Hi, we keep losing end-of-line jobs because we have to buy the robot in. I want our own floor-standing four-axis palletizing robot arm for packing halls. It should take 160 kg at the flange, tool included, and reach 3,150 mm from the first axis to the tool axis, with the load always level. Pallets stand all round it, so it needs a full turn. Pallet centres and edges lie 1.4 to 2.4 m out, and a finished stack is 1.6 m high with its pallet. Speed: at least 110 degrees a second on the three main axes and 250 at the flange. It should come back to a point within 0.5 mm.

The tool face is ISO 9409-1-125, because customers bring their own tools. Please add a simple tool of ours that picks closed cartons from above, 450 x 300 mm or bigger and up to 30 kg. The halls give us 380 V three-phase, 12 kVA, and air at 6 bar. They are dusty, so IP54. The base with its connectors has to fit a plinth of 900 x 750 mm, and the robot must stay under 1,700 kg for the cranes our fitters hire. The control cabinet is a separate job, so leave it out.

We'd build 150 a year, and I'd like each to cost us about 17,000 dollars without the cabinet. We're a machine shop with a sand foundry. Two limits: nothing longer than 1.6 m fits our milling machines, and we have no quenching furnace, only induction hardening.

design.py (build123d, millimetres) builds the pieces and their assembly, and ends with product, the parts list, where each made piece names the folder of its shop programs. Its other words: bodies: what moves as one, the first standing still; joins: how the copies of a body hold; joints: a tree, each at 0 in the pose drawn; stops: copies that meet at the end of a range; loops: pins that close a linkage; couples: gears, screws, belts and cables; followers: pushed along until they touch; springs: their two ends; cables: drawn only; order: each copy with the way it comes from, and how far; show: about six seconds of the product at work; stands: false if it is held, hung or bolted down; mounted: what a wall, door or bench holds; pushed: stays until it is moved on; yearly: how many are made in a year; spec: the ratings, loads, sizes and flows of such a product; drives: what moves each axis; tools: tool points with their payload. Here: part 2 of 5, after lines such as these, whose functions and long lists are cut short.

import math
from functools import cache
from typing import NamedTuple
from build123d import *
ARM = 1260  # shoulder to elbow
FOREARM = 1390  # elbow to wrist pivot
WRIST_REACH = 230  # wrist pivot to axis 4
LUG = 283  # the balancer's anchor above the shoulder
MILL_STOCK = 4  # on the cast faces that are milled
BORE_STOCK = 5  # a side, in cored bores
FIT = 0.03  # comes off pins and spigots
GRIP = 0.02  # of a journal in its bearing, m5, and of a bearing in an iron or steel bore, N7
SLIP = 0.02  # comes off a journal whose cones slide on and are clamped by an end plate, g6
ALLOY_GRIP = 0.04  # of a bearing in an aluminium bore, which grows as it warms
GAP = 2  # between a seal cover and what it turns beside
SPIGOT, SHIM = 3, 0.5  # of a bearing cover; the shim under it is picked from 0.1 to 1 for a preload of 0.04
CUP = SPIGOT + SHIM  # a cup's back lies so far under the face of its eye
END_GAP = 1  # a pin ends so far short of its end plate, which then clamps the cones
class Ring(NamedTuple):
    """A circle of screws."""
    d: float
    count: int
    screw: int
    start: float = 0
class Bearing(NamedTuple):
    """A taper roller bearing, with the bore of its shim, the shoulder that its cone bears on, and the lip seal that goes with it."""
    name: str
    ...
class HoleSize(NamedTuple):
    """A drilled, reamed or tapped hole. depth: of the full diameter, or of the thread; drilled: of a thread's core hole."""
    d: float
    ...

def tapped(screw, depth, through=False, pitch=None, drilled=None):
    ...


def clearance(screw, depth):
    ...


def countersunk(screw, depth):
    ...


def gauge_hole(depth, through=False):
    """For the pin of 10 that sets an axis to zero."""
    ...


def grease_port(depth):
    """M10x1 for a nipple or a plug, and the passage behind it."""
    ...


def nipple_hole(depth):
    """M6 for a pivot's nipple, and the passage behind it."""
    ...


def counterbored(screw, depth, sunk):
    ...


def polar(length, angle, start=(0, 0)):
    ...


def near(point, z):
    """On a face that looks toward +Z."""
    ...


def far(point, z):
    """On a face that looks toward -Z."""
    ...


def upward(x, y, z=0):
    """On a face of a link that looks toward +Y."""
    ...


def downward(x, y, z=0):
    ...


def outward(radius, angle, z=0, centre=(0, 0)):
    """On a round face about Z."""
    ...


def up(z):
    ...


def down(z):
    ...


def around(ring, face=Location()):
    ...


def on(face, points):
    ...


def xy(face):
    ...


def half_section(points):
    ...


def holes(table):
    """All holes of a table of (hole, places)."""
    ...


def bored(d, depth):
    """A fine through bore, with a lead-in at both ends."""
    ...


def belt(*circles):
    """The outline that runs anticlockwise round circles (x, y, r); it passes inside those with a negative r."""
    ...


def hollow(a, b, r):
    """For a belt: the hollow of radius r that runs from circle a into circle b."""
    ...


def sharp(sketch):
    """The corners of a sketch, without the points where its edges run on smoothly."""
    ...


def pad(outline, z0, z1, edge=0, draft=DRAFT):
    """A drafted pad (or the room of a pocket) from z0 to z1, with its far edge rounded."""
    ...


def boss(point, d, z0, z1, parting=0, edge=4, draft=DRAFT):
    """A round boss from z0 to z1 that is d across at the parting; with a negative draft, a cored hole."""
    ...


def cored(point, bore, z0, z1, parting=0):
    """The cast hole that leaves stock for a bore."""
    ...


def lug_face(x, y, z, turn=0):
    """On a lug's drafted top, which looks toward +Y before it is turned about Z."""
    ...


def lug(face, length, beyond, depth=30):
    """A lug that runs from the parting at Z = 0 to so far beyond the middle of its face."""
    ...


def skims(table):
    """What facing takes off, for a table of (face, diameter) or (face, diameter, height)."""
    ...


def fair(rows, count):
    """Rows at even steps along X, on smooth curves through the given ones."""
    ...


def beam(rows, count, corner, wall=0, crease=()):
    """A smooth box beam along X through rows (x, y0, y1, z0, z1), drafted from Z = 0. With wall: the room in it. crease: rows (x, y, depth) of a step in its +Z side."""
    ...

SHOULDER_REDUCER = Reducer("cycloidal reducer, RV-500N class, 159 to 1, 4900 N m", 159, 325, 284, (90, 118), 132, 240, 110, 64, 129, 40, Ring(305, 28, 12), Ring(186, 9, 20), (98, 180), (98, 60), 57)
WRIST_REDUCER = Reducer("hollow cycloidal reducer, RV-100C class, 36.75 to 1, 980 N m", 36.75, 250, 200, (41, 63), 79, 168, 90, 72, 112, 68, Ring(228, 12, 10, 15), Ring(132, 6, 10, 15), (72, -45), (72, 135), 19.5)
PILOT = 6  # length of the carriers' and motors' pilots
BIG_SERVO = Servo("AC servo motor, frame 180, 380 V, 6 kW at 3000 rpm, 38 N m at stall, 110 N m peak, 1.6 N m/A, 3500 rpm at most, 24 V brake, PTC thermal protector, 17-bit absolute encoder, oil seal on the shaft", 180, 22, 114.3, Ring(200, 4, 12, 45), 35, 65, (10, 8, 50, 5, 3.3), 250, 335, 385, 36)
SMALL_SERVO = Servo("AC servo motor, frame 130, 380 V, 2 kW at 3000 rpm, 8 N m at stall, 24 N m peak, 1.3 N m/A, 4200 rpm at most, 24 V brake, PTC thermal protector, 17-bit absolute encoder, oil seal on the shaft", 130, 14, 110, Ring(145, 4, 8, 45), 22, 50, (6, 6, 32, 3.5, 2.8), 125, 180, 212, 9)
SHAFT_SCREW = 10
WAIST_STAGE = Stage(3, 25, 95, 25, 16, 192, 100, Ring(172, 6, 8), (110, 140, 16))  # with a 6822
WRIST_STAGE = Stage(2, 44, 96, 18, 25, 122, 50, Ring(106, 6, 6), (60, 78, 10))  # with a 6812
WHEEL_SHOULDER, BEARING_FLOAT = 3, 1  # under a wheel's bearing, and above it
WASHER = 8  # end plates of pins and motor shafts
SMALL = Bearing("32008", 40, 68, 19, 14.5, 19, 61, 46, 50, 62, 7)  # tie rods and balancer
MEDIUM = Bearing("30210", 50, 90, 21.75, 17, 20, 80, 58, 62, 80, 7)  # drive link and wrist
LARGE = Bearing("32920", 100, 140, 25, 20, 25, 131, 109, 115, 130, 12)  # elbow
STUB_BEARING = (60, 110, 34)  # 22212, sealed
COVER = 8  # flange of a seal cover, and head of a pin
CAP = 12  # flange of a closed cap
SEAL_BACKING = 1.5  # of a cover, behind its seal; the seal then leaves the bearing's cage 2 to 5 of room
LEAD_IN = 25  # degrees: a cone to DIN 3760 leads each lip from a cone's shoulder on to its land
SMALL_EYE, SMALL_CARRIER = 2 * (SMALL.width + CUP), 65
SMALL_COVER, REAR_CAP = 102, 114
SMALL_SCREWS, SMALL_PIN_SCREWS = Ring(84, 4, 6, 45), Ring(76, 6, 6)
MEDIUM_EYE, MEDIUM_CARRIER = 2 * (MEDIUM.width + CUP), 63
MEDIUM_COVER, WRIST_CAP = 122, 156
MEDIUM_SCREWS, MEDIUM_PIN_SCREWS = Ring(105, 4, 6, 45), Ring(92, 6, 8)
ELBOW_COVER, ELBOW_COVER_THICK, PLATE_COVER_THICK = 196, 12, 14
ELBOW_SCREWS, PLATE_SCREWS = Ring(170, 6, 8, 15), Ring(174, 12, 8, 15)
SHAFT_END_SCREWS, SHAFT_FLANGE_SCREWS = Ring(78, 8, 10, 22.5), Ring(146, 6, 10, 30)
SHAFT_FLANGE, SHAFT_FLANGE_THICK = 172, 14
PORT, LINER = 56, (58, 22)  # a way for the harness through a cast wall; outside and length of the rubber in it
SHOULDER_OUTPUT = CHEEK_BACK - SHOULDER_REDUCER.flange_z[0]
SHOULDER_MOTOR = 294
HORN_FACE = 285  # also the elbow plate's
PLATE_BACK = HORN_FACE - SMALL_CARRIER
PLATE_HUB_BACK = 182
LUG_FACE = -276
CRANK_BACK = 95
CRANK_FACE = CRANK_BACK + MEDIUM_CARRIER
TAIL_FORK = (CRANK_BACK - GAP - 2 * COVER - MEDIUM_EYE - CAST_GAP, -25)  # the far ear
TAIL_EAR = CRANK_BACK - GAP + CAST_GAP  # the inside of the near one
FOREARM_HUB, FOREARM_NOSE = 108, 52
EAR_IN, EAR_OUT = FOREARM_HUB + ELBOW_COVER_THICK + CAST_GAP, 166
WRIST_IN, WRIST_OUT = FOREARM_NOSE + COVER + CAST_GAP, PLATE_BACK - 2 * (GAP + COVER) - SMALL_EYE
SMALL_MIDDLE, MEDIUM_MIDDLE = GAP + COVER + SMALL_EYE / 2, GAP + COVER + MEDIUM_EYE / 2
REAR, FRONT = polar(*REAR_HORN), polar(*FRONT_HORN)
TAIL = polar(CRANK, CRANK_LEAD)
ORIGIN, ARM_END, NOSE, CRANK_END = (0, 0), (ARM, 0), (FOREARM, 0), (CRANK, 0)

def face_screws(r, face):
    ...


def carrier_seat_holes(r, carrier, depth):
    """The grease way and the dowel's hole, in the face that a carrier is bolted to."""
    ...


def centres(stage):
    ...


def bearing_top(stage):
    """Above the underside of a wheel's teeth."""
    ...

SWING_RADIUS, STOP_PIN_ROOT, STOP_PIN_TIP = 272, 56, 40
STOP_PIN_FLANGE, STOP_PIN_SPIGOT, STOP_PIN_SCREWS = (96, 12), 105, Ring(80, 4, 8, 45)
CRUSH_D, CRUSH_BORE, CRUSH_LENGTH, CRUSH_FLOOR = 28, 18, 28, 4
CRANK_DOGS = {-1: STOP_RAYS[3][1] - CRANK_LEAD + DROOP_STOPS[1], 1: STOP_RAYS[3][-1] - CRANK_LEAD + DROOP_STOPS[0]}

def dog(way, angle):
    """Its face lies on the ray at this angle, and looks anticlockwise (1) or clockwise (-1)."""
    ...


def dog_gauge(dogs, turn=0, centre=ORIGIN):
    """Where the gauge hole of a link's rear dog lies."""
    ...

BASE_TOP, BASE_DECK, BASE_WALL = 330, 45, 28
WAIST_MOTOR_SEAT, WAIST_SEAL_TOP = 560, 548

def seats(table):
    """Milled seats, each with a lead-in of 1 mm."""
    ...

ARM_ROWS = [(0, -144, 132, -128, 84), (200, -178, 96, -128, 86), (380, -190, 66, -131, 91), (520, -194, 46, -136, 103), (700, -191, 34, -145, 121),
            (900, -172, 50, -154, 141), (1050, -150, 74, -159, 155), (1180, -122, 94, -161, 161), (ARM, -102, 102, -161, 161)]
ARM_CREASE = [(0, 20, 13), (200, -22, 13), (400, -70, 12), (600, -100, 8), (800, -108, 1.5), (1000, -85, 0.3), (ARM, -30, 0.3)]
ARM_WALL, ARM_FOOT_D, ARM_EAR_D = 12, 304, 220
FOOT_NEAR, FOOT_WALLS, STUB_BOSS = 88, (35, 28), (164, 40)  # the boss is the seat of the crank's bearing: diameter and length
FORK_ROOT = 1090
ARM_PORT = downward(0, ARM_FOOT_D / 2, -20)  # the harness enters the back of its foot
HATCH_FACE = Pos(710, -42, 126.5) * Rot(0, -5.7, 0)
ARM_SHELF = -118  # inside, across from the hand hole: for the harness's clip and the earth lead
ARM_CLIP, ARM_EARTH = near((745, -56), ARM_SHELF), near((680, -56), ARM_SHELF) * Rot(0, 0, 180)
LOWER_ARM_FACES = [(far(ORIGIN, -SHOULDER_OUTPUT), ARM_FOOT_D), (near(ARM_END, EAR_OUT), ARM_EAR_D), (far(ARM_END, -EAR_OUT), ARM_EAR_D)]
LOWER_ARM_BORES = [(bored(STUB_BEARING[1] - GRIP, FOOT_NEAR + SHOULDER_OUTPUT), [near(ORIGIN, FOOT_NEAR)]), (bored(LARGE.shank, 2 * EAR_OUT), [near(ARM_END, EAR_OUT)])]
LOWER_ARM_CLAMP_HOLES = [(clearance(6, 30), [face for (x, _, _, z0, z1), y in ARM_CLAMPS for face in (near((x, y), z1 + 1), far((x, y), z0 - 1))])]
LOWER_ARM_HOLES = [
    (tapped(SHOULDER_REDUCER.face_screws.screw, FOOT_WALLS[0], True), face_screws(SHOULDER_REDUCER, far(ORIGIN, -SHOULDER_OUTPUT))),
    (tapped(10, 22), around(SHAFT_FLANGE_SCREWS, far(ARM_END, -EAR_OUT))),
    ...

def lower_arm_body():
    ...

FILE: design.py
@cache
def lower_arm_room():
    """The inside of foot and beam, the fork, the harness's port and the hand hole."""
    with BuildPart() as room:
        add(beam([(x, y0, y1, z0, z1 - step[2]) for (x, y0, y1, z0, z1), step in zip(fair(ARM_ROWS, 15)[1:], fair(ARM_CREASE, 15)[1:])], 14, 14, ARM_WALL))
        add(boss(ORIGIN, ARM_FOOT_D - 2 * ARM_WALL - 4, -SHOULDER_OUTPUT, FOOT_NEAR, edge=0))
        for z, thick in ((-SHOULDER_OUTPUT, FOOT_WALLS[0]), (FOOT_NEAR, -FOOT_WALLS[1])):  # the foot's side walls
            with BuildSketch(Plane.XY.offset(z)):
                Circle(ARM_FOOT_D / 2 - 6)
            extrude(amount=thick, mode=Mode.SUBTRACT)
        add(boss(ORIGIN, STUB_BOSS[0], FOOT_NEAR - STUB_BOSS[1], FOOT_NEAR, FOOT_NEAR, 0, 10), mode=Mode.SUBTRACT)
        for way in (1, -1):  # the ears are solid
            with BuildSketch(Plane.XZ.offset(-200)):
                Polygon((FORK_ROOT - 170, way * 170), (FORK_ROOT - 170, way * 146), (FORK_ROOT - 40, way * EAR_IN), (ARM + 10, way * EAR_IN), (ARM + 10, way * 170), align=None)
            extrude(amount=400, mode=Mode.SUBTRACT)
        with BuildSketch(Plane.XZ.offset(-150)):
            with Locations((FORK_ROOT, 0)):
                RectangleRounded(ARM - FORK_ROOT + ARM_EAR_D / 2 + 50, 2 * EAR_IN, 30, align=(Align.MIN, Align.CENTER))
        extrude(amount=320)
        add(pad(belt((*xy(ARM_EARTH), 30), (*xy(ARM_CLIP * Pos(0, 10)), 40)), ARM_SHELF - 24, ARM_SHELF, 3, 10), mode=Mode.SUBTRACT)
        add(ARM_PORT * boss(ORIGIN, PORT, -10, 30, 30, 0, 0))
        with BuildSketch(Plane.XY.offset(60)):
            with Locations((HATCH_FACE.position.X, HATCH_FACE.position.Y)):
                SlotOverall(150, 60)
        extrude(amount=84)
        add([cored(ORIGIN, STUB_BEARING[1], -SHOULDER_OUTPUT - 6, FOOT_NEAR + 1), cored(ARM_END, LARGE.shank, -EAR_OUT - 6, EAR_OUT + 6)])
    return room.part


def make_lower_arm():
    with BuildPart() as arm:
        add(lower_arm_body())
        add(lower_arm_room(), mode=Mode.SUBTRACT)
        add(skims(LOWER_ARM_FACES), mode=Mode.SUBTRACT)
        add(holes(LOWER_ARM_BORES + LOWER_ARM_CLAMP_HOLES + LOWER_ARM_HOLES), mode=Mode.SUBTRACT)
    return arm.part


# ---------------------------------------------------------------- forearm
FOREARM_ROWS = [(TAIL[0], -34, 76, -16, 153), (-480, 42, 130, -28, 150), (-380, 98, 174, -52, 137), (-250, 116, 220, -82, 117), (-130, 72, 256, -101, 104), (0, 10, 284, -103, 103),
                (150, 58, 300, -103, 103), (300, 146, 296, -103, 103), (480, 164, 270, -103, 103), (740, 124, 216, -90, 90), (950, 76, 166, -72, 72), (1140, 32, 122, -58, 58),
                (1290, -14, 84, -49, 49), (FOREARM, -56, 58, -47, 47)]  # its width passes the pin of the wrist's horn while the buffer of axis 3 gives
FOREARM_WALL, FOREARM_HUB_D, NOSE_D, TAIL_D = 13, 216, 146, 140
FOREARM_HOLLOW = (-475, 1340)
# At 2.1 m it fits no mill of the shop, so nothing bears on a cast face. Hub, nose and tail each have a turned housing, which carries bearings, covers or pin; it is shrunk into a bore
# as far as a cone seat, and one jig cuts all bores and seats from 5 of stock. The bosses stay as cast, 4 behind the housings' faces
FACE_ROOM, HOUSING_GRIP, HOUSING_SEAT, HOUSING_COLLAR = 4, 0.09, 10, 4  # the cone of 90 degrees starts so far under the housing's face, and is so high
FOREARM_INLET, FOREARM_OUTLET = upward(400, 157), Pos(1280, 87) * Rot(0, 0, -14) * downward(0, 0)  # the harness enters underneath, and leaves on top
FOREARM_PORTS = [(upward(-215, 108), 50), (FOREARM_INLET, PORT), (FOREARM_OUTLET, PORT), (upward(1200, 14), 40)]  # each looks into the beam
FLUTE_HEEL, FLUTE_TIP = (80, 124, 12), (480, 204, 6)  # of the sunk panel in each side
FOREARM_PANEL = [FLUTE_HEEL, hollow(FLUTE_HEEL, FLUTE_TIP, 750), FLUTE_TIP, (220, -50, 300), (80, 234, 12)]
CLIPS = [lug_face(*polar(FOREARM_HUB_D / 2 + 5, -45), 11, 225), lug_face(215, 91, 11, 217), lug_face(270, 126, 11, 206)]  # for the harness, on the hub and under the beam
FOREARM_EARTH = lug_face(166, 58, 11, 208)


class HousingFit(NamedTuple):
    """Where a housing lies in the forearm; grease: the Z of its nipple."""
    point: tuple
    d: float
    z0: float
    z1: float
    grease: float = 0


HUB_FIT, NOSE_FIT, TAIL_FIT = HousingFit(ORIGIN, 186, -FOREARM_HUB, FOREARM_HUB, 40), HousingFit(NOSE, 118, -FOREARM_NOSE, FOREARM_NOSE, 18), HousingFit(TAIL, 108, TAIL_EAR, CRANK_FACE)
FOREARM_NIPPLES = [outward(FOREARM_HUB_D / 2 - 1, -130, HUB_FIT.grease), outward(NOSE_D / 2, 75, NOSE_FIT.grease, NOSE)]
FOREARM_BORES = [*[fit[:4] for fit in (HUB_FIT, NOSE_FIT, TAIL_FIT)], (TAIL, MEDIUM.shank, TAIL_FORK[1], TAIL_FORK[0])]
FOREARM_HOLES = [
    *[(HoleSize(fit.d, fit.z1 - fit.z0, True, reamed=True, sink=fit.d + 2 * HOUSING_SEAT), [near(fit.point, fit.z1)]) for fit in (HUB_FIT, NOSE_FIT, TAIL_FIT)],
    (bored(MEDIUM.shank, TAIL_FORK[0] - TAIL_FORK[1]), [far(TAIL, TAIL_FORK[1])]),
    (tapped(6, 12), [*CLIPS, FOREARM_EARTH]),
    (nipple_hole((FOREARM_HUB_D - HUB_FIT.d) / 2), FOREARM_NIPPLES[:1]),
    (nipple_hole((NOSE_D - NOSE_FIT.d) / 2 + 1), FOREARM_NIPPLES[1:]),
]


@cache
def forearm_body():
    with BuildPart() as forearm:
        add(beam(FOREARM_ROWS, 34, 16))
        for point, d, z0, z1 in ((ORIGIN, FOREARM_HUB_D, FACE_ROOM - FOREARM_HUB, FOREARM_HUB), (NOSE, NOSE_D, FACE_ROOM - FOREARM_NOSE, FOREARM_NOSE), (TAIL, TAIL_D, TAIL_FORK[1], CRANK_FACE)):
            add(boss(point, d, z0, z1 - FACE_ROOM, edge=0))
        add([lug(face, 24, 11, 18) for face in (*CLIPS, FOREARM_EARTH)])
        for way in (1, -1):
            add(pad(belt(*FOREARM_PANEL), way * 104, way * 98, draft=30), mode=Mode.SUBTRACT)
    return forearm.part


@cache
def forearm_room():
    """The inside of the beam, with the ports that carry its core."""
    rows = [row for row in fair(FOREARM_ROWS, 34) if FOREARM_HOLLOW[0] < row[0] < FOREARM_HOLLOW[1]]
    with BuildPart() as room:
        add(beam(rows, len(rows), 10, FOREARM_WALL))
        for point, d in ((ORIGIN, FOREARM_HUB_D - 4), (NOSE, NOSE_D)):
            with Locations(point):
                Cylinder(d / 2, 300, mode=Mode.SUBTRACT)
        add([face * boss(ORIGIN, d, -31, 42, 42, 0, 0) for face, d in FOREARM_PORTS])
    return room.part


@cache
def forearm_openings():
    """The tail's fork for the drive link, and the cored bores."""
    with BuildPart() as room:
        with BuildSketch(Plane.XY.offset(TAIL_FORK[0])):
            add(belt(*[(TAIL[0] + x, TAIL[1] + y, 30) for x, y in ((-40, -60), (110, -60), (50, 70), (-40, 70))]))
        extrude(amount=TAIL_EAR - TAIL_FORK[0])
        for point, d, z0, z1 in FOREARM_BORES:
            add(boss(point, d - 2 * BORE_STOCK, z0 - 6, z1 + 6, z0 - 6, 0, 0))
    return room.part


def make_forearm():
    with BuildPart() as forearm:
        add(forearm_body())
        add([forearm_room(), forearm_openings()], mode=Mode.SUBTRACT)
        add(holes(FOREARM_HOLES), mode=Mode.SUBTRACT)
    return forearm.part


# ---------------------------------------------------------------- drive link and tie rods; Z = 0 is their middle
class Strut(NamedTuple):
    """A fluted link with a bearing eye at each end."""
    length: float
    eye: float
    thick: float
    web: float
    bearing: Bearing
    width: float
    screws: Ring


DRIVE_LINK = Strut(ARM, 126, 44, 16, MEDIUM, MEDIUM_EYE, MEDIUM_SCREWS)
REAR_ROD = Strut(ARM, 116, 34, 18, SMALL, SMALL_EYE, SMALL_SCREWS)
FRONT_ROD = Strut(FOREARM, 106, 32, 18, SMALL, SMALL_EYE, SMALL_SCREWS)
LINK_BOW, LINK_DEPTH, LINK_FLUTE = 150, 94, 50
REAR_ROD_DEPTH, FRONT_ROD_DEPTH = (100, 74, 38), (78, 52, 24)  # at the eyes, at the waist, and of the flute
ROD_RIB = (220, 9)  # along the flute's middle: its distance from the eyes, and its width
LINK_NIPPLE = outward(DRIVE_LINK.eye / 2, 0, 0, ARM_END)  # for the eye that has no cap
CLAMP_SHARES = (0.11, 0.135, 0.865, 0.89)  # holes in the flute hold a link on the table


def strut_faces(s):
    return [(face, s.eye) for x in (0, s.length) for face in (near((x, 0), s.width / 2), far((x, 0), -s.width / 2))]


def link_bow():
    return Edge.make_three_point_arc(ORIGIN, (ARM / 2, LINK_BOW), ARM_END)


def strut_clamps(s):
    return [tuple(link_bow() @ share)[:2] if s is DRIVE_LINK else (share * s.length, 0) for share in CLAMP_SHARES]


def strut_holes(s):
    """Bores, the covers' threads, and the holes that are drilled first."""
    return [(bored(s.bearing.seat, s.width), [near((x, 0), s.width / 2) for x in (0, s.length)]),
            (tapped(6, 14), [p for face, _ in strut_faces(s) for p in around(s.screws, face)]),
            (clearance(6, s.web), on(up(s.web / 2), strut_clamps(s))),
            *[(nipple_hole((s.eye - s.bearing.outside) / 2 + 1), [LINK_NIPPLE])] * (s is DRIVE_LINK)]


def strut_casting(s, shank, flute):
    eyes = [ORIGIN, (s.length, 0)]
    with BuildPart() as strut:
        with BuildSketch(mode=Mode.PRIVATE) as outline:
            add(shank)
            with Locations(*eyes):
                Circle(s.eye / 2)
            fillet(sharp(outline.sketch), 40)
        add(pad(outline.sketch, 0, s.thick / 2, 4))
        add(pad(flute, s.thick / 2, s.web / 2, 4, 15), mode=Mode.SUBTRACT)
        if s is not DRIVE_LINK:
            with BuildSketch(mode=Mode.PRIVATE) as rib:
                with Locations((s.length / 2, 0)):
                    SlotOverall(s.length - 2 * ROD_RIB[0], ROD_RIB[1])
            add(pad(rib.sketch, s.web / 2, s.thick / 2 - 1, 2, 10))
        for eye in eyes:
            add(boss(eye, s.eye - 2.5, 0, s.width / 2 + MILL_STOCK, edge=0))
            add(cored(eye, s.bearing.outside, 0, s.width), mode=Mode.SUBTRACT)
        mirror(about=Plane.XY)
    return strut.part


@cache
def drive_link_casting():
    bow = link_bow()
    with BuildSketch() as shank:
        SlotArc(bow, LINK_DEPTH)
    with BuildSketch() as flute:
        SlotArc(bow.trim(0.09, 0.91), LINK_FLUTE)
    return strut_casting(DRIVE_LINK, shank.sketch, flute.sketch)


@cache
def tie_rod_casting(s, depth):
    end, waist, groove = depth
    with BuildSketch() as shank:
        add(belt((0, 0, end / 2), (s.length / 2, -waist / 2 - 4000, -4000), (s.length, 0, end / 2), (s.length / 2, waist / 2 + 4000, -4000)))
    with BuildSketch() as flute:
        with Locations((s.length / 2, 0)):
            SlotOverall(s.length - 240, groove)
    return strut_casting(s, shank.sketch, flute.sketch)


def machined_strut(s, casting):
    with BuildPart() as strut:
        add(casting)
        add(skims(strut_faces(s)), mode=Mode.SUBTRACT)
        add(holes(strut_holes(s)), mode=Mode.SUBTRACT)
    return strut.part


def make_drive_link():
    return machined_strut(DRIVE_LINK, drive_link_casting())


def make_rear_rod():
    return machined_strut(REAR_ROD, tie_rod_casting(REAR_ROD, REAR_ROD_DEPTH))


def make_front_rod():
    return machined_strut(FRONT_ROD, tie_rod_casting(FRONT_ROD, FRONT_ROD_DEPTH))


# ---------------------------------------------------------------- crank
CRANK_HUB_D, CRANK_EYE_D, CRANK_PARTING = 236, 134, 112
CRANK_WEB = (CRANK_BACK + 3, CRANK_FACE - 3, 124)  # its back, its rims and its sunk panel
STUB_SHOULDER, STUB_END = (72, FOOT_NEAR - 3), FOOT_NEAR - 3 - STUB_BEARING[2]
CRANK_RELIEF = SHOULDER_REDUCER.body + 12
CRANK_FACES = [(near(ORIGIN, SHOULDER_OUTPUT), CRANK_HUB_D + 10), (near(CRANK_END, CRANK_FACE), CRANK_EYE_D), (far(CRANK_END, CRANK_BACK), CRANK_EYE_D)]
CRANK_SEATS = [(near(ORIGIN, SHOULDER_OUTPUT), SHOULDER_REDUCER.pilot, PILOT + 1)]
CRANK_CLAMPS = [(205, -18), (330, 40), (460, 30)]  # hold it on the mill
CRANK_GREASE = outward(CRANK_HUB_D / 2, SHOULDER_REDUCER.grease_way[1], CRANK_PARTING + 2)  # out
CRANK_JIG_HOLES = [(clearance(6, CRANK_WEB[2] - CRANK_WEB[0]), on(up(CRANK_WEB[2]), CRANK_CLAMPS)), (grease_port(CRANK_HUB_D / 2 - SHOULDER_REDUCER.grease_way[0]), [CRANK_GREASE])]
CRANK_HOLES = [
    (bored(MEDIUM.shank, MEDIUM_CARRIER), [near(CRANK_END, CRANK_FACE)]),
    (tapped(SHOULDER_REDUCER.face_screws.screw, SHOULDER_OUTPUT - CRANK_WEB[0], True), face_screws(SHOULDER_REDUCER, near(ORIGIN, SHOULDER_OUTPUT))),
    (tapped(8, 20), around(MEDIUM_PIN_SCREWS, near(CRANK_END, CRANK_FACE))),
    (tapped(10, 20), [far(ORIGIN, STUB_END + 0.5)]),
    *carrier_seat_holes(SHOULDER_REDUCER, up(SHOULDER_OUTPUT), 18),
    (gauge_hole(20), [near(dog_gauge(CRANK_DOGS), CRANK_WEB[1])]),
]


@cache
def crank_casting():
    hub, eye = (0, 0, CRANK_HUB_D / 2), (*CRANK_END, CRANK_EYE_D / 2)
    circles = [hub, (400, -292, -270), eye, (350, -189, 300)]
    with BuildPart() as crank:
        with BuildSketch(mode=Mode.PRIVATE) as outline:
            add([belt(*circles), *[dog(*place) for place in CRANK_DOGS.items()]])
            fillet(sharp(outline.sketch), 12)
        add([pad(outline.sketch, CRANK_PARTING, z, 4) for z in CRANK_WEB[:2]])
        with BuildSketch(mode=Mode.PRIVATE) as panel:
            add(belt(*circles))
            offset(amount=-18)
            Circle(CRANK_RELIEF / 2 + 22, mode=Mode.SUBTRACT)
            with Locations(CRANK_END):
                Circle(CRANK_EYE_D / 2 + 6, mode=Mode.SUBTRACT)
            fillet(sharp(panel.sketch), 10)
        add(pad(panel.sketch, CRANK_WEB[1], CRANK_WEB[2], 5, 5), mode=Mode.SUBTRACT)
        add(boss(ORIGIN, CRANK_RELIEF, SHOULDER_OUTPUT - 2, CRANK_FACE, SHOULDER_OUTPUT - 2, 0, -5), mode=Mode.SUBTRACT)
        add(boss(ORIGIN, CRANK_HUB_D - 4, SHOULDER_OUTPUT - 3, SHOULDER_OUTPUT + MILL_STOCK, SHOULDER_OUTPUT - 3, 0))
        add(boss(CRANK_END, CRANK_EYE_D - 8, CRANK_BACK - MILL_STOCK, CRANK_FACE + MILL_STOCK, CRANK_PARTING, 0))
        add(boss(ORIGIN, STUB_SHOULDER[0], STUB_END - MILL_STOCK + 0.5, CRANK_WEB[0] + 1, CRANK_WEB[0] + 1, 0))
        add(cored(CRANK_END, MEDIUM.shank, CRANK_BACK - 6, CRANK_FACE + 6, CRANK_PARTING), mode=Mode.SUBTRACT)
    return crank.part


def make_crank():
    with BuildPart() as crank:
        add(crank_casting())
        add(skims(CRANK_FACES), mode=Mode.SUBTRACT)
        add(seats(CRANK_SEATS), mode=Mode.SUBTRACT)
        d, end = STUB_BEARING[0] + GRIP, STUB_END + 0.5  # the stub for the bearing in the lower arm
        revolve(half_section([(0, end), (d, end, 1), (d, STUB_SHOULDER[1]), (100, STUB_SHOULDER[1]), (100, end - 10), (0, end - 10)]), Axis.Z, mode=Mode.SUBTRACT)
        add(holes(CRANK_HOLES + CRANK_JIG_HOLES), mode=Mode.SUBTRACT)
    return crank.part


# ---------------------------------------------------------------- elbow plate
PLATE_HUB_D, PLATE_EYE_D, PLATE_PARTING, PLATE_WEB = 246, 116, (PLATE_BACK + HORN_FACE) / 2, 16
PLATE_HUB, PLATE_FRONT, PLATE_REAR = (0, 0, PLATE_HUB_D / 2), (*FRONT, PLATE_EYE_D / 2), (*REAR, PLATE_EYE_D / 2)
PLATE_OUTLINE = [PLATE_HUB, hollow(PLATE_HUB, PLATE_FRONT, 1100), PLATE_FRONT, hollow(PLATE_FRONT, PLATE_REAR, 460), PLATE_REAR, hollow(PLATE_REAR, PLATE_HUB, 1300)]
LIFTING_BOSSES = [upward(x, y, PLATE_PARTING) for x, y in ((-145, 178), (145, 186))]  # for the plate alone, when it is fitted
PLATE_NIPPLE = outward(PLATE_HUB_D / 2, -90, PLATE_PARTING)
PLATE_CLAMPS = [(-290, 195), (-150, 100), (150, 95), (300, 180)]  # hold it on the mill
PLATE_FACES = [(near(ORIGIN, HORN_FACE), PLATE_HUB_D), (far(ORIGIN, PLATE_HUB_BACK), PLATE_HUB_D),
               *[(face, PLATE_EYE_D) for p in (REAR, FRONT) for face in (near(p, HORN_FACE), far(p, PLATE_BACK))]]
PLATE_HOLES = [
    (bored(LARGE.outside - ALLOY_GRIP, HORN_FACE - PLATE_HUB_BACK), [near(ORIGIN, HORN_FACE)]),
    (bored(SMALL.shank, SMALL_CARRIER), [near(p, HORN_FACE) for p in (REAR, FRONT)]),
    (tapped(8, 18), around(PLATE_SCREWS, near(ORIGIN, HORN_FACE)) + around(ELBOW_SCREWS, far(ORIGIN, PLATE_HUB_BACK))),
    (tapped(6, 14), around(SMALL_PIN_SCREWS, far(REAR, PLATE_BACK)) + around(SMALL_PIN_SCREWS, near(FRONT, HORN_FACE))),
]
PLATE_JIG_HOLES = [(tapped(12, 20), LIFTING_BOSSES), (grease_port((PLATE_HUB_D - LARGE.outside) / 2 + 1), [PLATE_NIPPLE]), (clearance(6, PLATE_WEB), on(up(PLATE_PARTING + PLATE_WEB / 2), PLATE_CLAMPS))]

@cache
def elbow_plate_casting():
    rim = PLATE_BACK + 3
    with BuildSketch() as panels:
        add(belt(*PLATE_OUTLINE))
        offset(amount=-17)
        Circle(PLATE_HUB_D / 2 + 4, mode=Mode.SUBTRACT)
        with Locations(REAR, FRONT):
            Circle(PLATE_EYE_D / 2 + 8, mode=Mode.SUBTRACT)
        offset(amount=-7, kind=Kind.INTERSECTION)
        offset(amount=7)
    with BuildPart() as plate:
        add(pad(belt(*PLATE_OUTLINE), PLATE_PARTING, rim, 5))
        add([pad(panel, rim, PLATE_PARTING - PLATE_WEB / 2, 4, 4) for panel in panels.faces()], mode=Mode.SUBTRACT)
        mirror(about=Plane.XY.offset(PLATE_PARTING))
        add(boss(ORIGIN, ELBOW_COVER + 14, PLATE_HUB_BACK - MILL_STOCK, PLATE_PARTING, PLATE_PARTING, 1.5))
        add(boss(ORIGIN, ELBOW_COVER + 10, PLATE_PARTING, HORN_FACE + MILL_STOCK, PLATE_PARTING, 0))
        for p in (REAR, FRONT):
            add(boss(p, PLATE_EYE_D - 10, PLATE_BACK - MILL_STOCK, HORN_FACE + MILL_STOCK, PLATE_PARTING, 0))
            add(cored(p, SMALL.shank, PLATE_BACK - 6, HORN_FACE + 6, PLATE_PARTING), mode=Mode.SUBTRACT)
        for face in LIFTING_BOSSES:
            add(face * boss(ORIGIN, 44, -40, 0, -40, 2, 0))
        add(cored(ORIGIN, LARGE.outside, PLATE_HUB_BACK - 6, HORN_FACE + 6, PLATE_PARTING), mode=Mode.SUBTRACT)
    return plate.part


def make_elbow_plate():
    with BuildPart() as plate:
        add(elbow_plate_casting())
        add(skims(PLATE_FACES), mode=Mode.SUBTRACT)
        add(holes(PLATE_HOLES + PLATE_JIG_HOLES), mode=Mode.SUBTRACT)
    return plate.part


# ---------------------------------------------------------------- wrist
WRIST_SEAT, WRIST_BOTTOM, WRIST_ROOM_TOP, WRIST_DECK = -84, -81, -19, -5
WRIST_MOTOR_SEAT, WRIST_SEAL_TOP, WRIST_DRUM_D = 9, 5, 254
WRIST_BOSS_D, WRIST_HORN_D, WRIST_CHEEK = 162, 118, (WRIST_OUT - 36, WRIST_OUT - 4)
WRIST_SEAL = (WRIST_STAGE.sleeve, 72, 8)
WRIST_OUTPUT = WRIST_SEAT - WRIST_REDUCER.flange_z[1]
WRIST_WHEEL_Z = WRIST_OUTPUT + WRIST_REDUCER.length + WRIST_STAGE.lift
WRIST_MOTOR_FACE = upward(WRIST_REACH, WRIST_MOTOR_SEAT, -centres(WRIST_STAGE))
WRIST_OUTLINE = [(0, 0, WRIST_BOSS_D / 2), (358, WRIST_BOTTOM + 10, 10), (*FRONT, WRIST_HORN_D / 2), (16, 356, -272)]
WRIST_WINDOW = [(214, 96, 22), (358, 90, 22), (378, 142, 14), (FRONT[0], FRONT[1], -84), (306, 196, 12)]
WRIST_GREASE = upward(WRIST_REACH - 70, WRIST_DECK + 4, 30)  # out; it goes in at the tool flange
# A rotary union with a slip ring stands on the wrist, and the wrist tube turns its rotor: no lead is twisted by axis 4
SWIVEL_FACE, SWIVEL_FLANGE, SWIVEL_SCREWS = upward(WRIST_REACH, WRIST_SEAL_TOP), (102, 8), Ring(88, 4, 5, 45)
SWIVEL_SLOT, SWIVEL_NECK = (8, 6), (46, 12)  # in the tube's end, for the rotor's lugs: width and depth; that end's diameter, and its height over the wrist
WRIST_CLIP = far((150, 84), WRIST_CHEEK[0]) * Rot(0, 0, 90)  # for the leads to the union
WRIST_PINION_ROOM, WRIST_PINION_FLOOR = 102, -53
WRIST_CHAMBER = (100, WRIST_IN + 20, WRIST_CHEEK[0] - 2)  # a cored chamber in each boss: diameter, and its two ends
WRIST_WEB, WRIST_DRAINS = 36, [(110, 105), (345, 105), (100, -76)]  # x and Z
WRIST_CLAMPS = [(110, 50), (160, 100), (290, 35)]  # hold it on the mill
WRIST_JIG_HOLES = [
    (clearance(6, WRIST_WEB), [upward(x, WRIST_BOTTOM + 1 + WRIST_WEB, z) for x, z in WRIST_DRAINS]),
    (clearance(6, WRIST_CHEEK[1] - WRIST_CHEEK[0]), on(up(WRIST_CHEEK[1]), WRIST_CLAMPS)),
]
WRIST_GAUGE = [(gauge_hole(12), [outward(WRIST_REACH + 130, 0, centre=(0, -70))])]  # a gauge with two pins joins it to the tool flange's, with axis 4 at zero
WRIST_HOLES = [
    (bored(MEDIUM.shank, 2 * WRIST_OUT), [near(ORIGIN, WRIST_OUT)]),
    (bored(SMALL.shank, SMALL_CARRIER), [near(FRONT, WRIST_OUT)]),
    (tapped(8, 20), around(MEDIUM_PIN_SCREWS, near(ORIGIN, WRIST_OUT))),
    (tapped(6, 14), around(SMALL_PIN_SCREWS, far(FRONT, WRIST_OUT - SMALL_CARRIER))),
    (tapped(6, 12), [WRIST_CLIP]),
]
WRIST_MILL_HOLES = [
    (tapped(10, 21, drilled=24), around(WRIST_REDUCER.case_screws, downward(WRIST_REACH, WRIST_SEAT))),
    (tapped(8, 18, drilled=21), around(SMALL_SERVO.screws, WRIST_MOTOR_FACE)),
    (tapped(10, WRIST_DECK + 4 - WRIST_ROOM_TOP, True, 1), [WRIST_GREASE]),
    (tapped(5, 10), around(SWIVEL_SCREWS, SWIVEL_FACE)),
]
WRIST_PIVOT_FACES = [(near(ORIGIN, WRIST_OUT), WRIST_BOSS_D), (far(ORIGIN, -WRIST_OUT), WRIST_BOSS_D), (near(FRONT, WRIST_OUT), WRIST_HORN_D), (far(FRONT, WRIST_OUT - SMALL_CARRIER), WRIST_HORN_D)]
WRIST_FACES = [(downward(WRIST_REACH, WRIST_SEAT), WRIST_DRUM_D + 4), (WRIST_MOTOR_FACE, 184), (SWIVEL_FACE, SWIVEL_FLANGE[0] + 8), (WRIST_GREASE, 32)]
WRIST_SEATS = [(downward(WRIST_REACH, WRIST_SEAT), WRIST_REDUCER.body, WRIST_ROOM_TOP - WRIST_SEAT), (WRIST_MOTOR_FACE, SMALL_SERVO.pilot, PILOT + 2),
               (SWIVEL_FACE, WRIST_SEAL[1], WRIST_SEAL[2] + 0.5),
               (downward(WRIST_REACH, WRIST_ROOM_TOP), WRIST_STAGE.bearing[1] - GRIP, WRIST_WHEEL_Z + bearing_top(WRIST_STAGE) + BEARING_FLOAT - WRIST_ROOM_TOP),
               (WRIST_MOTOR_FACE * up(-PILOT - 2), WRIST_PINION_ROOM, WRIST_MOTOR_SEAT - PILOT - 2 - WRIST_PINION_FLOOR)]


@cache
def wrist_gear_room():
    plan = upward(WRIST_REACH, 0)
    with BuildPart() as room:
        add(plan * boss(ORIGIN, WRIST_REDUCER.body - 2 * BORE_STOCK, WRIST_SEAT - 10, WRIST_ROOM_TOP - MILL_STOCK, WRIST_SEAT - 10, 0))
        add(plan * boss((0, centres(WRIST_STAGE)), WRIST_PINION_ROOM - 2 * BORE_STOCK, WRIST_PINION_FLOOR + MILL_STOCK, WRIST_MOTOR_SEAT + 10, WRIST_MOTOR_SEAT + 10, 0))
        add(plan * boss(ORIGIN, WRIST_STAGE.sleeve + 10, WRIST_ROOM_TOP - MILL_STOCK - 1, WRIST_SEAL_TOP + 10, WRIST_ROOM_TOP - MILL_STOCK - 1, 0))
    return room.part


@cache
def wrist_casting():
    plan = upward(WRIST_REACH, 0)
    with BuildPart() as wrist:
        add(pad(belt(*WRIST_OUTLINE), *WRIST_CHEEK, 5))
        with BuildSketch(Plane.XY.offset(WRIST_CHEEK[0])):
            add(belt(*WRIST_WINDOW))
        extrude(amount=WRIST_CHEEK[1] - WRIST_CHEEK[0] + 2, taper=-2, mode=Mode.SUBTRACT)
        add(pad(belt((0, 0, WRIST_BOSS_D / 2 - 1), (150, WRIST_BOTTOM + 12, 10), (150, WRIST_DECK - 10, 10)), -WRIST_CHEEK[0] + 8, -WRIST_CHEEK[1], 5))  # far cheek
        for way in (1, -1):
            add(boss(ORIGIN, WRIST_BOSS_D - 2, *sorted((way * WRIST_IN, way * (WRIST_OUT + MILL_STOCK))), way * WRIST_IN, 0, 1))
        add(boss(FRONT, WRIST_HORN_D - 8, WRIST_OUT - SMALL_CARRIER - MILL_STOCK, WRIST_OUT + MILL_STOCK, WRIST_CHEEK[0], 0))
        with BuildSketch(Plane(plan).offset(WRIST_BOTTOM + 1)):  # web between gear case and cheeks
            Polygon((-170, -WRIST_CHEEK[0] - 2), (130, -WRIST_CHEEK[0] - 2), (130, 20), (-90, 130), (-170, 130), (-170, WRIST_IN + 4), (-140, WRIST_IN + 4), (-140, -WRIST_IN - 4), (-170, -WRIST_IN - 4), align=None)
        extrude(amount=WRIST_WEB)
        add(plan * boss(ORIGIN, WRIST_DRUM_D, WRIST_SEAT - MILL_STOCK, WRIST_DECK, WRIST_BOTTOM + 4, 3))
        add(plan * boss(ORIGIN, SWIVEL_FLANGE[0] + 4, WRIST_DECK - 1, WRIST_SEAL_TOP + MILL_STOCK, WRIST_DECK - 1, 2))
        with BuildSketch(Plane(WRIST_MOTOR_FACE).offset(MILL_STOCK)):
            RectangleRounded(SMALL_SERVO.square + 2, SMALL_SERVO.square + 2, 16)
        extrude(amount=WRIST_BOTTOM - WRIST_MOTOR_SEAT - MILL_STOCK)
        add(WRIST_GREASE * boss(ORIGIN, 28, -5, MILL_STOCK, -5, 0))
        brace = (Vector(348, WRIST_BOTTOM + 30, -8), Vector(FRONT[0] + 4, FRONT[1] - 62, WRIST_CHEEK[0] + 8))  # from the gear case to the horn
        with BuildSketch(Plane(brace[0], z_dir=brace[1] - brace[0], x_dir=(brace[1] - brace[0]).cross(Vector(0, 0, 1)))):
            RectangleRounded(22, 26, 7)
        extrude(amount=(brace[1] - brace[0]).length)
        add(wrist_gear_room(), mode=Mode.SUBTRACT)
        add([boss(point, b.shank - 2 * BORE_STOCK, -WRIST_OUT - 6, WRIST_OUT + 6, edge=0, draft=0) for point, b in ((ORIGIN, MEDIUM), (FRONT, SMALL))], mode=Mode.SUBTRACT)
        add([boss(ORIGIN, WRIST_CHAMBER[0], *sorted(way * z for z in WRIST_CHAMBER[1:]), edge=6, draft=0) for way in (1, -1)], mode=Mode.SUBTRACT)
    return wrist.part


def make_wrist():
    with BuildPart() as wrist:
        add(wrist_casting())
        add(skims(WRIST_FACES + WRIST_PIVOT_FACES), mode=Mode.SUBTRACT)
        add(seats(WRIST_SEATS), mode=Mode.SUBTRACT)
        add(holes(WRIST_JIG_HOLES + WRIST_GAUGE + WRIST_HOLES + WRIST_MILL_HOLES), mode=Mode.SUBTRACT)
    return wrist.part


# ---------------------------------------------------------------- turned pieces
class Turned(NamedTuple):
    """A turned piece: its half section, and its holes."""
    section: list
    table: list = []


def turned(piece):
    with BuildPart() as part:
        revolve(half_section(piece.section), Axis.Z)
        if piece.table:
            add(holes(piece.table), mode=Mode.SUBTRACT)
    return part.part


def seal_cover(b, d, thick, ring, hole):
    """Holds a bearing's cup and its lip seal; z = 0 lies on the eye."""
    floor = thick - SEAL_BACKING
    return Turned([(b.seal, -SPIGOT, 0.5), (b.seat - FIT, -SPIGOT, 0.5), (b.seat - FIT, 0), (d, 0, 0.5), (d, thick, 1), (b.shank + 2, thick, 0.5), (b.shank + 2, floor), (b.seal, floor)],
                  [(hole, around(ring, up(thick)))])


def closed_cap(b, d, ring):
    """Holds the outer cup of an overhung pivot, and covers the pin's end plate. Grease goes in at its middle, through both bearings, and out under the seal's lip."""
    floor, room = WASHER + 2 - SPIGOT, b.shim
    return Turned([(0, floor), (room, floor), (room, -SPIGOT, 0.5), (b.seat - FIT, -SPIGOT, 0.5), (b.seat - FIT, 0), (d, 0, 0.5), (d, CAP, 2), (0, CAP)],
                  [(countersunk(ring.screw, CAP), around(ring, up(CAP))), (tapped(6, CAP - floor, True), [up(CAP)])])


def lead_in(b, z, way=1):
    """From the shoulder at z up to the seal's land, which lies toward +Z (1) or -Z (-1); the points run upward."""
    length = round((b.shank - b.shoulder) / 2 / math.tan(math.radians(LEAD_IN)), 1)
    return [(b.shoulder, z), (b.shank - FIT, z + way * length)][::way]


def pivot_pin(b, head, carrier, journal, ring, recess=0):
    """A flanged pin; z = 0 lies on the outside of the boss that carries it."""
    shoulder = -carrier - GAP - COVER - CUP - b.setback
    end = shoulder - journal + END_GAP
    centre = [(recess, COVER, 1), (recess, -6), (0, -6)] if recess else [(0, COVER)]
    return Turned([(0, end), (b.bore - SLIP, end, 1), (b.bore - SLIP, shoulder), *lead_in(b, shoulder), (b.shank - FIT, 0), (head, 0, 0.5), (head, COVER, 1.5), *centre],
                  [(countersunk(ring.screw, COVER), around(ring, up(COVER))), (tapped(SHAFT_SCREW, 22), [down(end)])])


def end_plate(d):
    return Turned([(0, 0), (d, 0, 0.5), (d, WASHER, 1), (0, WASHER)], [(countersunk(SHAFT_SCREW, WASHER), [up(WASHER)])])


def sleeve(b, length):
    """Bears on a cone, and is the land of its seal; it goes in either way round."""
    return Turned([(b.bore + 2 * FIT, 0, 0.5), *lead_in(b, 0), *lead_in(b, length, -1), (b.bore + 2 * FIT, length, 0.5)])


def spacer(b, length):
    """Lies between two cones. Its collar keeps it in the middle of the bore until the pin comes, and lets the grease through."""
    bore, d, collar, z0, z1 = b.bore + 0.5, b.shoulder + 3, b.outside - 0.6, length / 2 - 5, length / 2 + 5
    return Turned([(bore, 0, 1), (d, 0, 0.5), (d, z0), (collar, z0, 1), (collar, z1, 1), (d, z1), (d, length, 0.5), (bore, length, 1)],
                  [(HoleSize(8, z1 - z0, True), around(Ring((d + collar) / 2, 4, 0), up(z1)))])


def housing_groove(fit):
    """It takes the nipple's grease round to the hole, however the housing is turned."""
    return (fit.d - 4, fit.grease - fit.z1 - 3, fit.grease - fit.z1 + 3)


def housing(fit, bore, ring):
    """One of the forearm's three; z = 0 is the face with the collar. Being of the casting's metal, it keeps its grip when warm."""
    d, end, collar = fit.d + HOUSING_GRIP, fit.z0 - fit.z1, fit.d + 2 * HOUSING_COLLAR
    groove, table = [], [(tapped(ring.screw, 3 * ring.screw - 4), around(ring, up(0)) + around(ring, down(end)) * bool(fit.grease))]
    if fit.grease:
        root, z0, z1 = housing_groove(fit)
        groove = [(d, z0), (root, z0), (root, z1), (d, z1)]
        table.append((HoleSize(5, (root - bore) / 2 + 1, True), [outward(root / 2, 0, (z0 + z1) / 2)]))
    return Turned([(bore, end, 1), (d, end, 1), *groove, (d, HOUSING_GRIP / 2 - HOUSING_SEAT), (collar, HOUSING_COLLAR - HOUSING_SEAT), (collar, 0, 0.5), (bore, 0, 1)], table)


TUBE_PLAY, TUBE_RING, CORD, GROOVE = 0.5, 14, 2.5, (2, 3.4)  # a tube in its carrier, and its O-ring's place; a cord of 2.5 in a groove 2 deep is squeezed by a fifth


def tube_groove(stage):
    return (stage.sleeve + TUBE_PLAY - 2 * GROOVE[0], TUBE_RING - GROOVE[1] / 2, TUBE_RING + GROOVE[1] / 2)


def cable_sleeve(stage, bore, flange, thick, length, table=(), recess=None, neck=None):
    """The tube through a hollow reducer; z = 0 is the top of its flange. Its upper end has a recess (diameter, depth), or a neck (diameter, length) that the seal's lip passes untouched."""
    root, z0, z1 = tube_groove(stage)
    if recess:
        mouth = [(stage.sleeve, length, 1), (recess[0], length, 0.5), (recess[0], length - recess[1]), (bore, length - recess[1], 0.5)]
    else:
        mouth = [(stage.sleeve, length - neck[1]), (neck[0], length - neck[1] + 4), (neck[0], length), (bore, length, 0.5)]
    return Turned([(bore, -thick, 2), (flange, -thick, 0.5), (flange, 0, 0.5), (stage.sleeve, 0), (stage.sleeve, z0), (root, z0), (root, z1), (stage.sleeve, z1), *mouth], list(table))


NOSE_CUPS, HUB_CUPS, PLATE_CUPS = FOREARM_NOSE - CUP, FOREARM_HUB - CUP, (PLATE_HUB_BACK + CUP, HORN_FACE - CUP)  # where the cups' backs lie
NOSE_CONES, TAIL_CONE = NOSE_CUPS - MEDIUM.setback, CRANK_BACK - MEDIUM_MIDDLE - MEDIUM.cone  # where the sleeves bear
TAIL_SLEEVE_LENGTH, WRIST_SLEEVE_LENGTH = TAIL_CONE - TAIL_FORK[1] + END_GAP, WRIST_OUT - NOSE_CONES + END_GAP
SHAFT_PILOT, PLATE_PILOT = 4, (50, 4)  # the elbow shaft's ends reach so far into its flange, and with this spigot into its end plate
SLEEVE_SCREWS = Ring(122, 6, 6)

ROD_COVER = seal_cover(SMALL, SMALL_COVER, COVER, SMALL_SCREWS, countersunk(6, COVER))
LINK_COVER = seal_cover(MEDIUM, MEDIUM_COVER, COVER, MEDIUM_SCREWS, countersunk(6, COVER))
HUB_COVER = seal_cover(LARGE, ELBOW_COVER, ELBOW_COVER_THICK, ELBOW_SCREWS, countersunk(8, ELBOW_COVER_THICK))
PLATE_COVER = seal_cover(LARGE, ELBOW_COVER + 2, PLATE_COVER_THICK, PLATE_SCREWS, counterbored(8, PLATE_COVER_THICK, 9))
ROD_CAP, REAR_ROD_CAP, LINK_CAP = closed_cap(SMALL, SMALL_COVER + 2, SMALL_SCREWS), closed_cap(SMALL, REAR_CAP, SMALL_SCREWS), closed_cap(MEDIUM, MEDIUM_COVER, MEDIUM_SCREWS)
ROD_PIN = pivot_pin(SMALL, SMALL_COVER, SMALL_CARRIER, 2 * SMALL.cone, SMALL_PIN_SCREWS)
LUG_PIN = pivot_pin(SMALL, SMALL_COVER, SMALL_CARRIER, 2 * SMALL.cone, SMALL_PIN_SCREWS, 32)
CRANK_PIN = pivot_pin(MEDIUM, MEDIUM_COVER, MEDIUM_CARRIER, 2 * MEDIUM.cone, MEDIUM_PIN_SCREWS)
TAIL_PIN = pivot_pin(MEDIUM, MEDIUM_COVER, MEDIUM_CARRIER, 2 * MEDIUM.cone + TAIL_SLEEVE_LENGTH, MEDIUM_PIN_SCREWS)
WRIST_PIN = pivot_pin(MEDIUM, WRIST_CAP, WRIST_OUT - FOREARM_NOSE - COVER - GAP, 2 * NOSE_CONES + WRIST_SLEEVE_LENGTH, MEDIUM_PIN_SCREWS)
SMALL_PLATE, MEDIUM_PLATE, STUB_PLATE, WRIST_PLATE = end_plate(47), end_plate(59), end_plate(70), end_plate(WRIST_CAP)
TAIL_SLEEVE = sleeve(MEDIUM, TAIL_SLEEVE_LENGTH)
WRIST_SLEEVE = sleeve(MEDIUM, WRIST_SLEEVE_LENGTH)
ELBOW_SLEEVE = sleeve(LARGE, PLATE_CUPS[0] - HUB_CUPS)
# Shrinking in closes a housing's bore by 0.03, which the bearings need in aluminium
HUB_HOUSING, NOSE_HOUSING = housing(HUB_FIT, LARGE.seat, ELBOW_SCREWS), housing(NOSE_FIT, MEDIUM.seat, MEDIUM_SCREWS)
TAIL_HOUSING = housing(TAIL_FIT, MEDIUM.shank + FIT, MEDIUM_PIN_SCREWS)
NOSE_SPACER = spacer(MEDIUM, 2 * (NOSE_CUPS - MEDIUM.width))
HUB_SPACER = spacer(LARGE, 2 * (HUB_CUPS - LARGE.width))
PLATE_SPACER = spacer(LARGE, PLATE_CUPS[1] - PLATE_CUPS[0] - 2 * LARGE.width)
SHAFT_ENDS = (-EAR_OUT - SHAFT_PILOT, PLATE_CUPS[1] - 2 * END_GAP)
ELBOW_SHAFT = Turned([(0, SHAFT_ENDS[0]), (LARGE.shank - FIT, SHAFT_ENDS[0], 1), *lead_in(LARGE, -HUB_CUPS, -1), (LARGE.bore - SLIP, -HUB_CUPS), (LARGE.bore - SLIP, SHAFT_ENDS[1], 1.5),
                      (PLATE_PILOT[0] - FIT, SHAFT_ENDS[1]), (PLATE_PILOT[0] - FIT, PLATE_CUPS[1] + PLATE_PILOT[1], 0.5), (0, PLATE_CUPS[1] + PLATE_PILOT[1])],
                     [(tapped(10, 24), around(SHAFT_END_SCREWS, down(SHAFT_ENDS[0])) + around(SHAFT_END_SCREWS, up(SHAFT_ENDS[1])))])
SHAFT_PLATE_THICK = PLATE_COVER_THICK + CUP
SHAFT_PLATE = Turned([(0, PLATE_PILOT[1] + 1), (PLATE_PILOT[0], PLATE_PILOT[1] + 1), (PLATE_PILOT[0], 0, 0.5), *lead_in(LARGE, 0), (LARGE.shank - FIT, SHAFT_PLATE_THICK, 1), (0, SHAFT_PLATE_THICK)],
                     [(counterbored(10, SHAFT_PLATE_THICK, 11), around(SHAFT_END_SCREWS, up(SHAFT_PLATE_THICK)))])
STUB_ROOT = -LUG_FACE - EAR_OUT  # the flange that holds the elbow shaft also carries the balancer's upper pivot
STUB_NECK = STUB_ROOT + GAP + COVER + CUP
STUB_TIP, SHAFT_RECESS = STUB_NECK + 2 * SMALL.cone - END_GAP, LARGE.shank + 0.2
ELBOW_FLANGE = Turned([(0, SHAFT_PILOT), (SHAFT_RECESS, SHAFT_PILOT), (SHAFT_RECESS, 0, 0.5), (SHAFT_FLANGE, 0, 0.5), (SHAFT_FLANGE, SHAFT_FLANGE_THICK, 1), (58, SHAFT_FLANGE_THICK, 1), (58, STUB_ROOT - 2, 2),
                       (SMALL.shank - FIT, STUB_ROOT - 2), *lead_in(SMALL, STUB_NECK, -1), (SMALL.bore - SLIP, STUB_NECK), (SMALL.bore - SLIP, STUB_TIP, 1), (0, STUB_TIP)],
                      [(clearance(10, SHAFT_FLANGE_THICK - SHAFT_PILOT), around(SHAFT_END_SCREWS, up(SHAFT_FLANGE_THICK))),
                       (countersunk(10, SHAFT_FLANGE_THICK), around(SHAFT_FLANGE_SCREWS, up(SHAFT_FLANGE_THICK))), (tapped(SHAFT_SCREW, 22), [up(STUB_TIP)])])

# Motor adapter; z = 0 lies on the reducer's flange.
ADAPTER_D = SHOULDER_REDUCER.flange
ADAPTER_RIM, ADAPTER_BOSS = 23, 250
ADAPTER_THICK = SHOULDER_MOTOR - SHOULDER_OUTPUT - SHOULDER_REDUCER.flange_z[1]
ADAPTER_RECESS = SHOULDER_REDUCER.length - SHOULDER_REDUCER.flange_z[1] + 0.5
ADAPTER_PORTS = [(110, 0), (-110, 0)]  # grease in, and a vent; it comes out at the arm's foot or the crank's hub
ADAPTER = Turned([(BIG_SERVO.pilot, ADAPTER_RECESS, 0.5), (SHOULDER_REDUCER.body, ADAPTER_RECESS), (SHOULDER_REDUCER.body, 0, 1), (ADAPTER_D, 0, 1), (ADAPTER_D, ADAPTER_RIM, 0.5), (ADAPTER_BOSS, ADAPTER_RIM),
                  (ADAPTER_BOSS, ADAPTER_THICK, 2), (BIG_SERVO.pilot, ADAPTER_THICK, 1)],
                 [(clearance(12, ADAPTER_RIM), around(SHOULDER_REDUCER.case_screws, up(ADAPTER_RIM))),
                  (tapped(12, 21, drilled=24), around(BIG_SERVO.screws, up(ADAPTER_THICK))),  # blind: the grease lies behind them
                  (tapped(10, ADAPTER_THICK - ADAPTER_RECESS, True, 1), on(up(ADAPTER_THICK), ADAPTER_PORTS))])
# The waist tube has a plastic liner, so that the leads rub on no steel; it hangs by a collar
WAIST_BORE, WAIST_TUBE_LENGTH = 90, WAIST_SEAL_TOP - 2 - BASE_TOP + PILOT
LINER_WALL, LINER_GRIP, LINER_COLLAR, LINER_FOOT = 2, 0.08, (94, 3), -18
WAIST_TUBE = cable_sleeve(WAIST_STAGE, WAIST_BORE, 138, 8, WAIST_TUBE_LENGTH, [(clearance(6, 8), around(SLEEVE_SCREWS, down(-8)))], LINER_COLLAR)
TUBE_LINER = Turned([(WAIST_BORE - 2 * LINER_WALL, LINER_FOOT, 0.8), (WAIST_BORE + LINER_GRIP, LINER_FOOT, 0.5), (WAIST_BORE + LINER_GRIP, WAIST_TUBE_LENGTH - LINER_COLLAR[1]),
                     (LINER_COLLAR[0] - 0.4, WAIST_TUBE_LENGTH - LINER_COLLAR[1]), (LINER_COLLAR[0] - 0.4, WAIST_TUBE_LENGTH), (WAIST_BORE - 2 * LINER_WALL, WAIST_TUBE_LENGTH, 1.5)])
WRIST_TUBE_SEAT, WRIST_TUBE_GRIP = (76, -PILOT - 0.5, -PILOT - 6.5), 0.09  # it is pressed into the tool flange: diameter, top and floor
WRIST_BORE, WRIST_TUBE_LENGTH = 40, WRIST_SEAL_TOP + SWIVEL_NECK[1] - WRIST_OUTPUT - WRIST_TUBE_SEAT[1]
WRIST_TUBE = cable_sleeve(WRIST_STAGE, WRIST_BORE, WRIST_TUBE_SEAT[0] + WRIST_TUBE_GRIP, WRIST_TUBE_SEAT[1] - WRIST_TUBE_SEAT[2], WRIST_TUBE_LENGTH, neck=SWIVEL_NECK)

# Tool flange to ISO 9409-1-125: pilot 160 h8, 8 long; bore 80 H7, 10 deep; M10 and two dowel holes 10 H7 on a circle of 125. z = 0 lies on the reducer's carrier.
TOOL_FACE, TOOL_D, TOOL_PILOT, TOOL_BORE, TOOL_BORE_DEPTH, TOOL_CIRCLE = -29, 160, 8, 80, 10, 125
TOOL_WAY, TOOL_BAND, TOOL_SKIRT_D, TOOL_SKIRT, TOOL_SUNK = 63, 212, 220, 28, 16
TOOL_DOWELS = [polar(TOOL_CIRCLE / 2, a) for a in (0, 180)]
TOOL_THREADS = [polar(TOOL_CIRCLE / 2, a) for a in range(0, 360, 30) if a % 180]
TOOL_GREASE = outward(TOOL_BAND / 2, WRIST_REDUCER.grease_way[1], -9)  # in
TOOL_FLANGE = Turned([(TOOL_BORE, TOOL_FACE, 1), (TOOL_D, TOOL_FACE, 0.5), (TOOL_D, TOOL_FACE + TOOL_PILOT), (200, TOOL_FACE + TOOL_PILOT), (TOOL_BAND, -16), (TOOL_BAND, -2), (TOOL_SKIRT_D, 2),
                      (TOOL_SKIRT_D, TOOL_SKIRT, 1), (WRIST_REDUCER.body + 4, TOOL_SKIRT, 1), (WRIST_REDUCER.body + 4, 0), (WRIST_REDUCER.pilot, 0, 1), (WRIST_REDUCER.pilot, WRIST_TUBE_SEAT[1]),
                      (*WRIST_TUBE_SEAT[:2], 0.5), (WRIST_TUBE_SEAT[0], WRIST_TUBE_SEAT[2]), (TOOL_WAY, WRIST_TUBE_SEAT[2], 0.5), (TOOL_WAY, TOOL_FACE + TOOL_BORE_DEPTH, 0.5), (TOOL_BORE, TOOL_FACE + TOOL_BORE_DEPTH)],
                     [(counterbored(10, -TOOL_FACE, TOOL_SUNK), face_screws(WRIST_REDUCER, down(TOOL_FACE))), (tapped(10, -TOOL_FACE, True), on(down(TOOL_FACE), TOOL_THREADS)),
                      (HoleSize(10, -TOOL_FACE, True, reamed=True), on(down(TOOL_FACE), TOOL_DOWELS)),
                      *carrier_seat_holes(WRIST_REDUCER, up(0), 9), (grease_port(TOOL_BAND / 2 - WRIST_REDUCER.grease_way[0]), [TOOL_GREASE]),
                      (gauge_hole(8, True), [outward(TOOL_SKIRT_D / 2, 0, 15)])])

# The stops' soft pieces; z = 0 lies on the turret. The pin tapers, so that it bends over its length and not at its root alone.
STOP_PIN_TAPER, STOP_PIN_LENGTH = (STOP_PIN_FLANGE[1] + 3, 73), 97
STOP_PIN = Turned([(0, -STOP_PIN_SPIGOT), (STOP_PIN_ROOT - FIT, -STOP_PIN_SPIGOT, 1), (STOP_PIN_ROOT - FIT, 0), (STOP_PIN_FLANGE[0], 0, 0.5), (*STOP_PIN_FLANGE, 1), (STOP_PIN_ROOT + 6, STOP_PIN_FLANGE[1]),
                   (STOP_PIN_ROOT, STOP_PIN_TAPER[0]), (STOP_PIN_TIP, STOP_PIN_TAPER[1]), (STOP_PIN_TIP, STOP_PIN_LENGTH, 2), (0, STOP_PIN_LENGTH)],
                  [(clearance(8, STOP_PIN_FLANGE[1]), around(STOP_PIN_SCREWS, up(STOP_PIN_FLANGE[1])))])
CRUSH_SLEEVE = Turned([(0, 0), (CRUSH_D, 0, 0.5), (CRUSH_D, CRUSH_LENGTH, 1), (CRUSH_BORE, CRUSH_LENGTH, 0.5), (CRUSH_BORE, CRUSH_FLOOR), (0, CRUSH_FLOOR)], [(clearance(8, CRUSH_FLOOR), [up(CRUSH_FLOOR)])])

# Balancer
BARREL_D, BARREL_BORE, BARREL_Z, END_THICK, END_SPIGOT = 245, 220, (96, 857), 24, 6
BARREL_SCREWS = Ring(232.5, 8, 6, 22.5)
EYE_NECK, ROD_D, BUSH = BARREL_Z[0] - END_THICK, 40, (44, 40)
# The piston is a cup, which leaves the springs the barrel's whole length. A step centres the outer spring and carries the inner one, which runs on a guide tube.
SPRING_STEP, SPRING_SPIGOT, GUIDE = (168, 6), (122, 12), (96, 120, 300)  # diameter and height; bore, outside and length
PISTON_D, PISTON_THICK, PISTON_BOSS, PISTON_CUP, ROD_SOCKET = BARREL_BORE - 2, 24, (70, 76), (50, 42), 6
GUIDE_STRIP, WIPER = (BARREL_BORE - 5, 4.5, 19.5), (50, 7)  # the strip's groove: diameter and its two sides; the wiper's outside and width
GUIDE_SCREWS = Ring((GUIDE[0] + GUIDE[1]) / 2, 3, 6)
PISTON_HOME = 105  # with the arm upright; off the robot it rests on the head, 3 further in, and the rod's end still stands 18 beyond the wiper
ROD_FLATS = (36, 15)  # there a spanner holds the rod while its eye is tightened
# Two M10x1 screws in the head jack the piston out until the eyes slide on to their pins, or off them; in service plugs close their threads.
JACKS = [(0, 85), (0, -85)]
# Together 29 N/mm: 5.5 kN upright, and 16.2 kN at the stop. The wire then bears 720 MPa, and swings by 230 each way over the whole stroke, so both are shot-peened and preset.
# Their ends are ground; at the end of the controller's range each is 60 longer than solid.
SPRINGS = {"outer": (210, 20, 13, 922, "right"), "inner": (156, 15, 17, 880, "left")}  # outside diameter, wire, active coils, free length, hand
ROD_LENGTH = ARM - LUG - EYE_NECK - PISTON_HOME - PISTON_BOSS[1] + ROD_SOCKET
BARREL_NIPPLE = near((80, 0), END_THICK)
BARREL = Turned([(BARREL_BORE, BARREL_Z[0], 1), (BARREL_D, BARREL_Z[0], 0.5), (BARREL_D, BARREL_Z[1], 0.5), (BARREL_BORE, BARREL_Z[1], 1)],
                [(tapped(6, 20), around(BARREL_SCREWS, down(BARREL_Z[0])) + around(BARREL_SCREWS, up(BARREL_Z[1])))])
END_RIM = [(BARREL_BORE - 0.4, -END_SPIGOT, 1), (BARREL_BORE - 0.4, 0), (BARREL_D + 3, 0, 0.5), (BARREL_D + 3, END_THICK, 2)]
END_HOLES = [(clearance(6, END_THICK), around(BARREL_SCREWS, up(END_THICK)))]
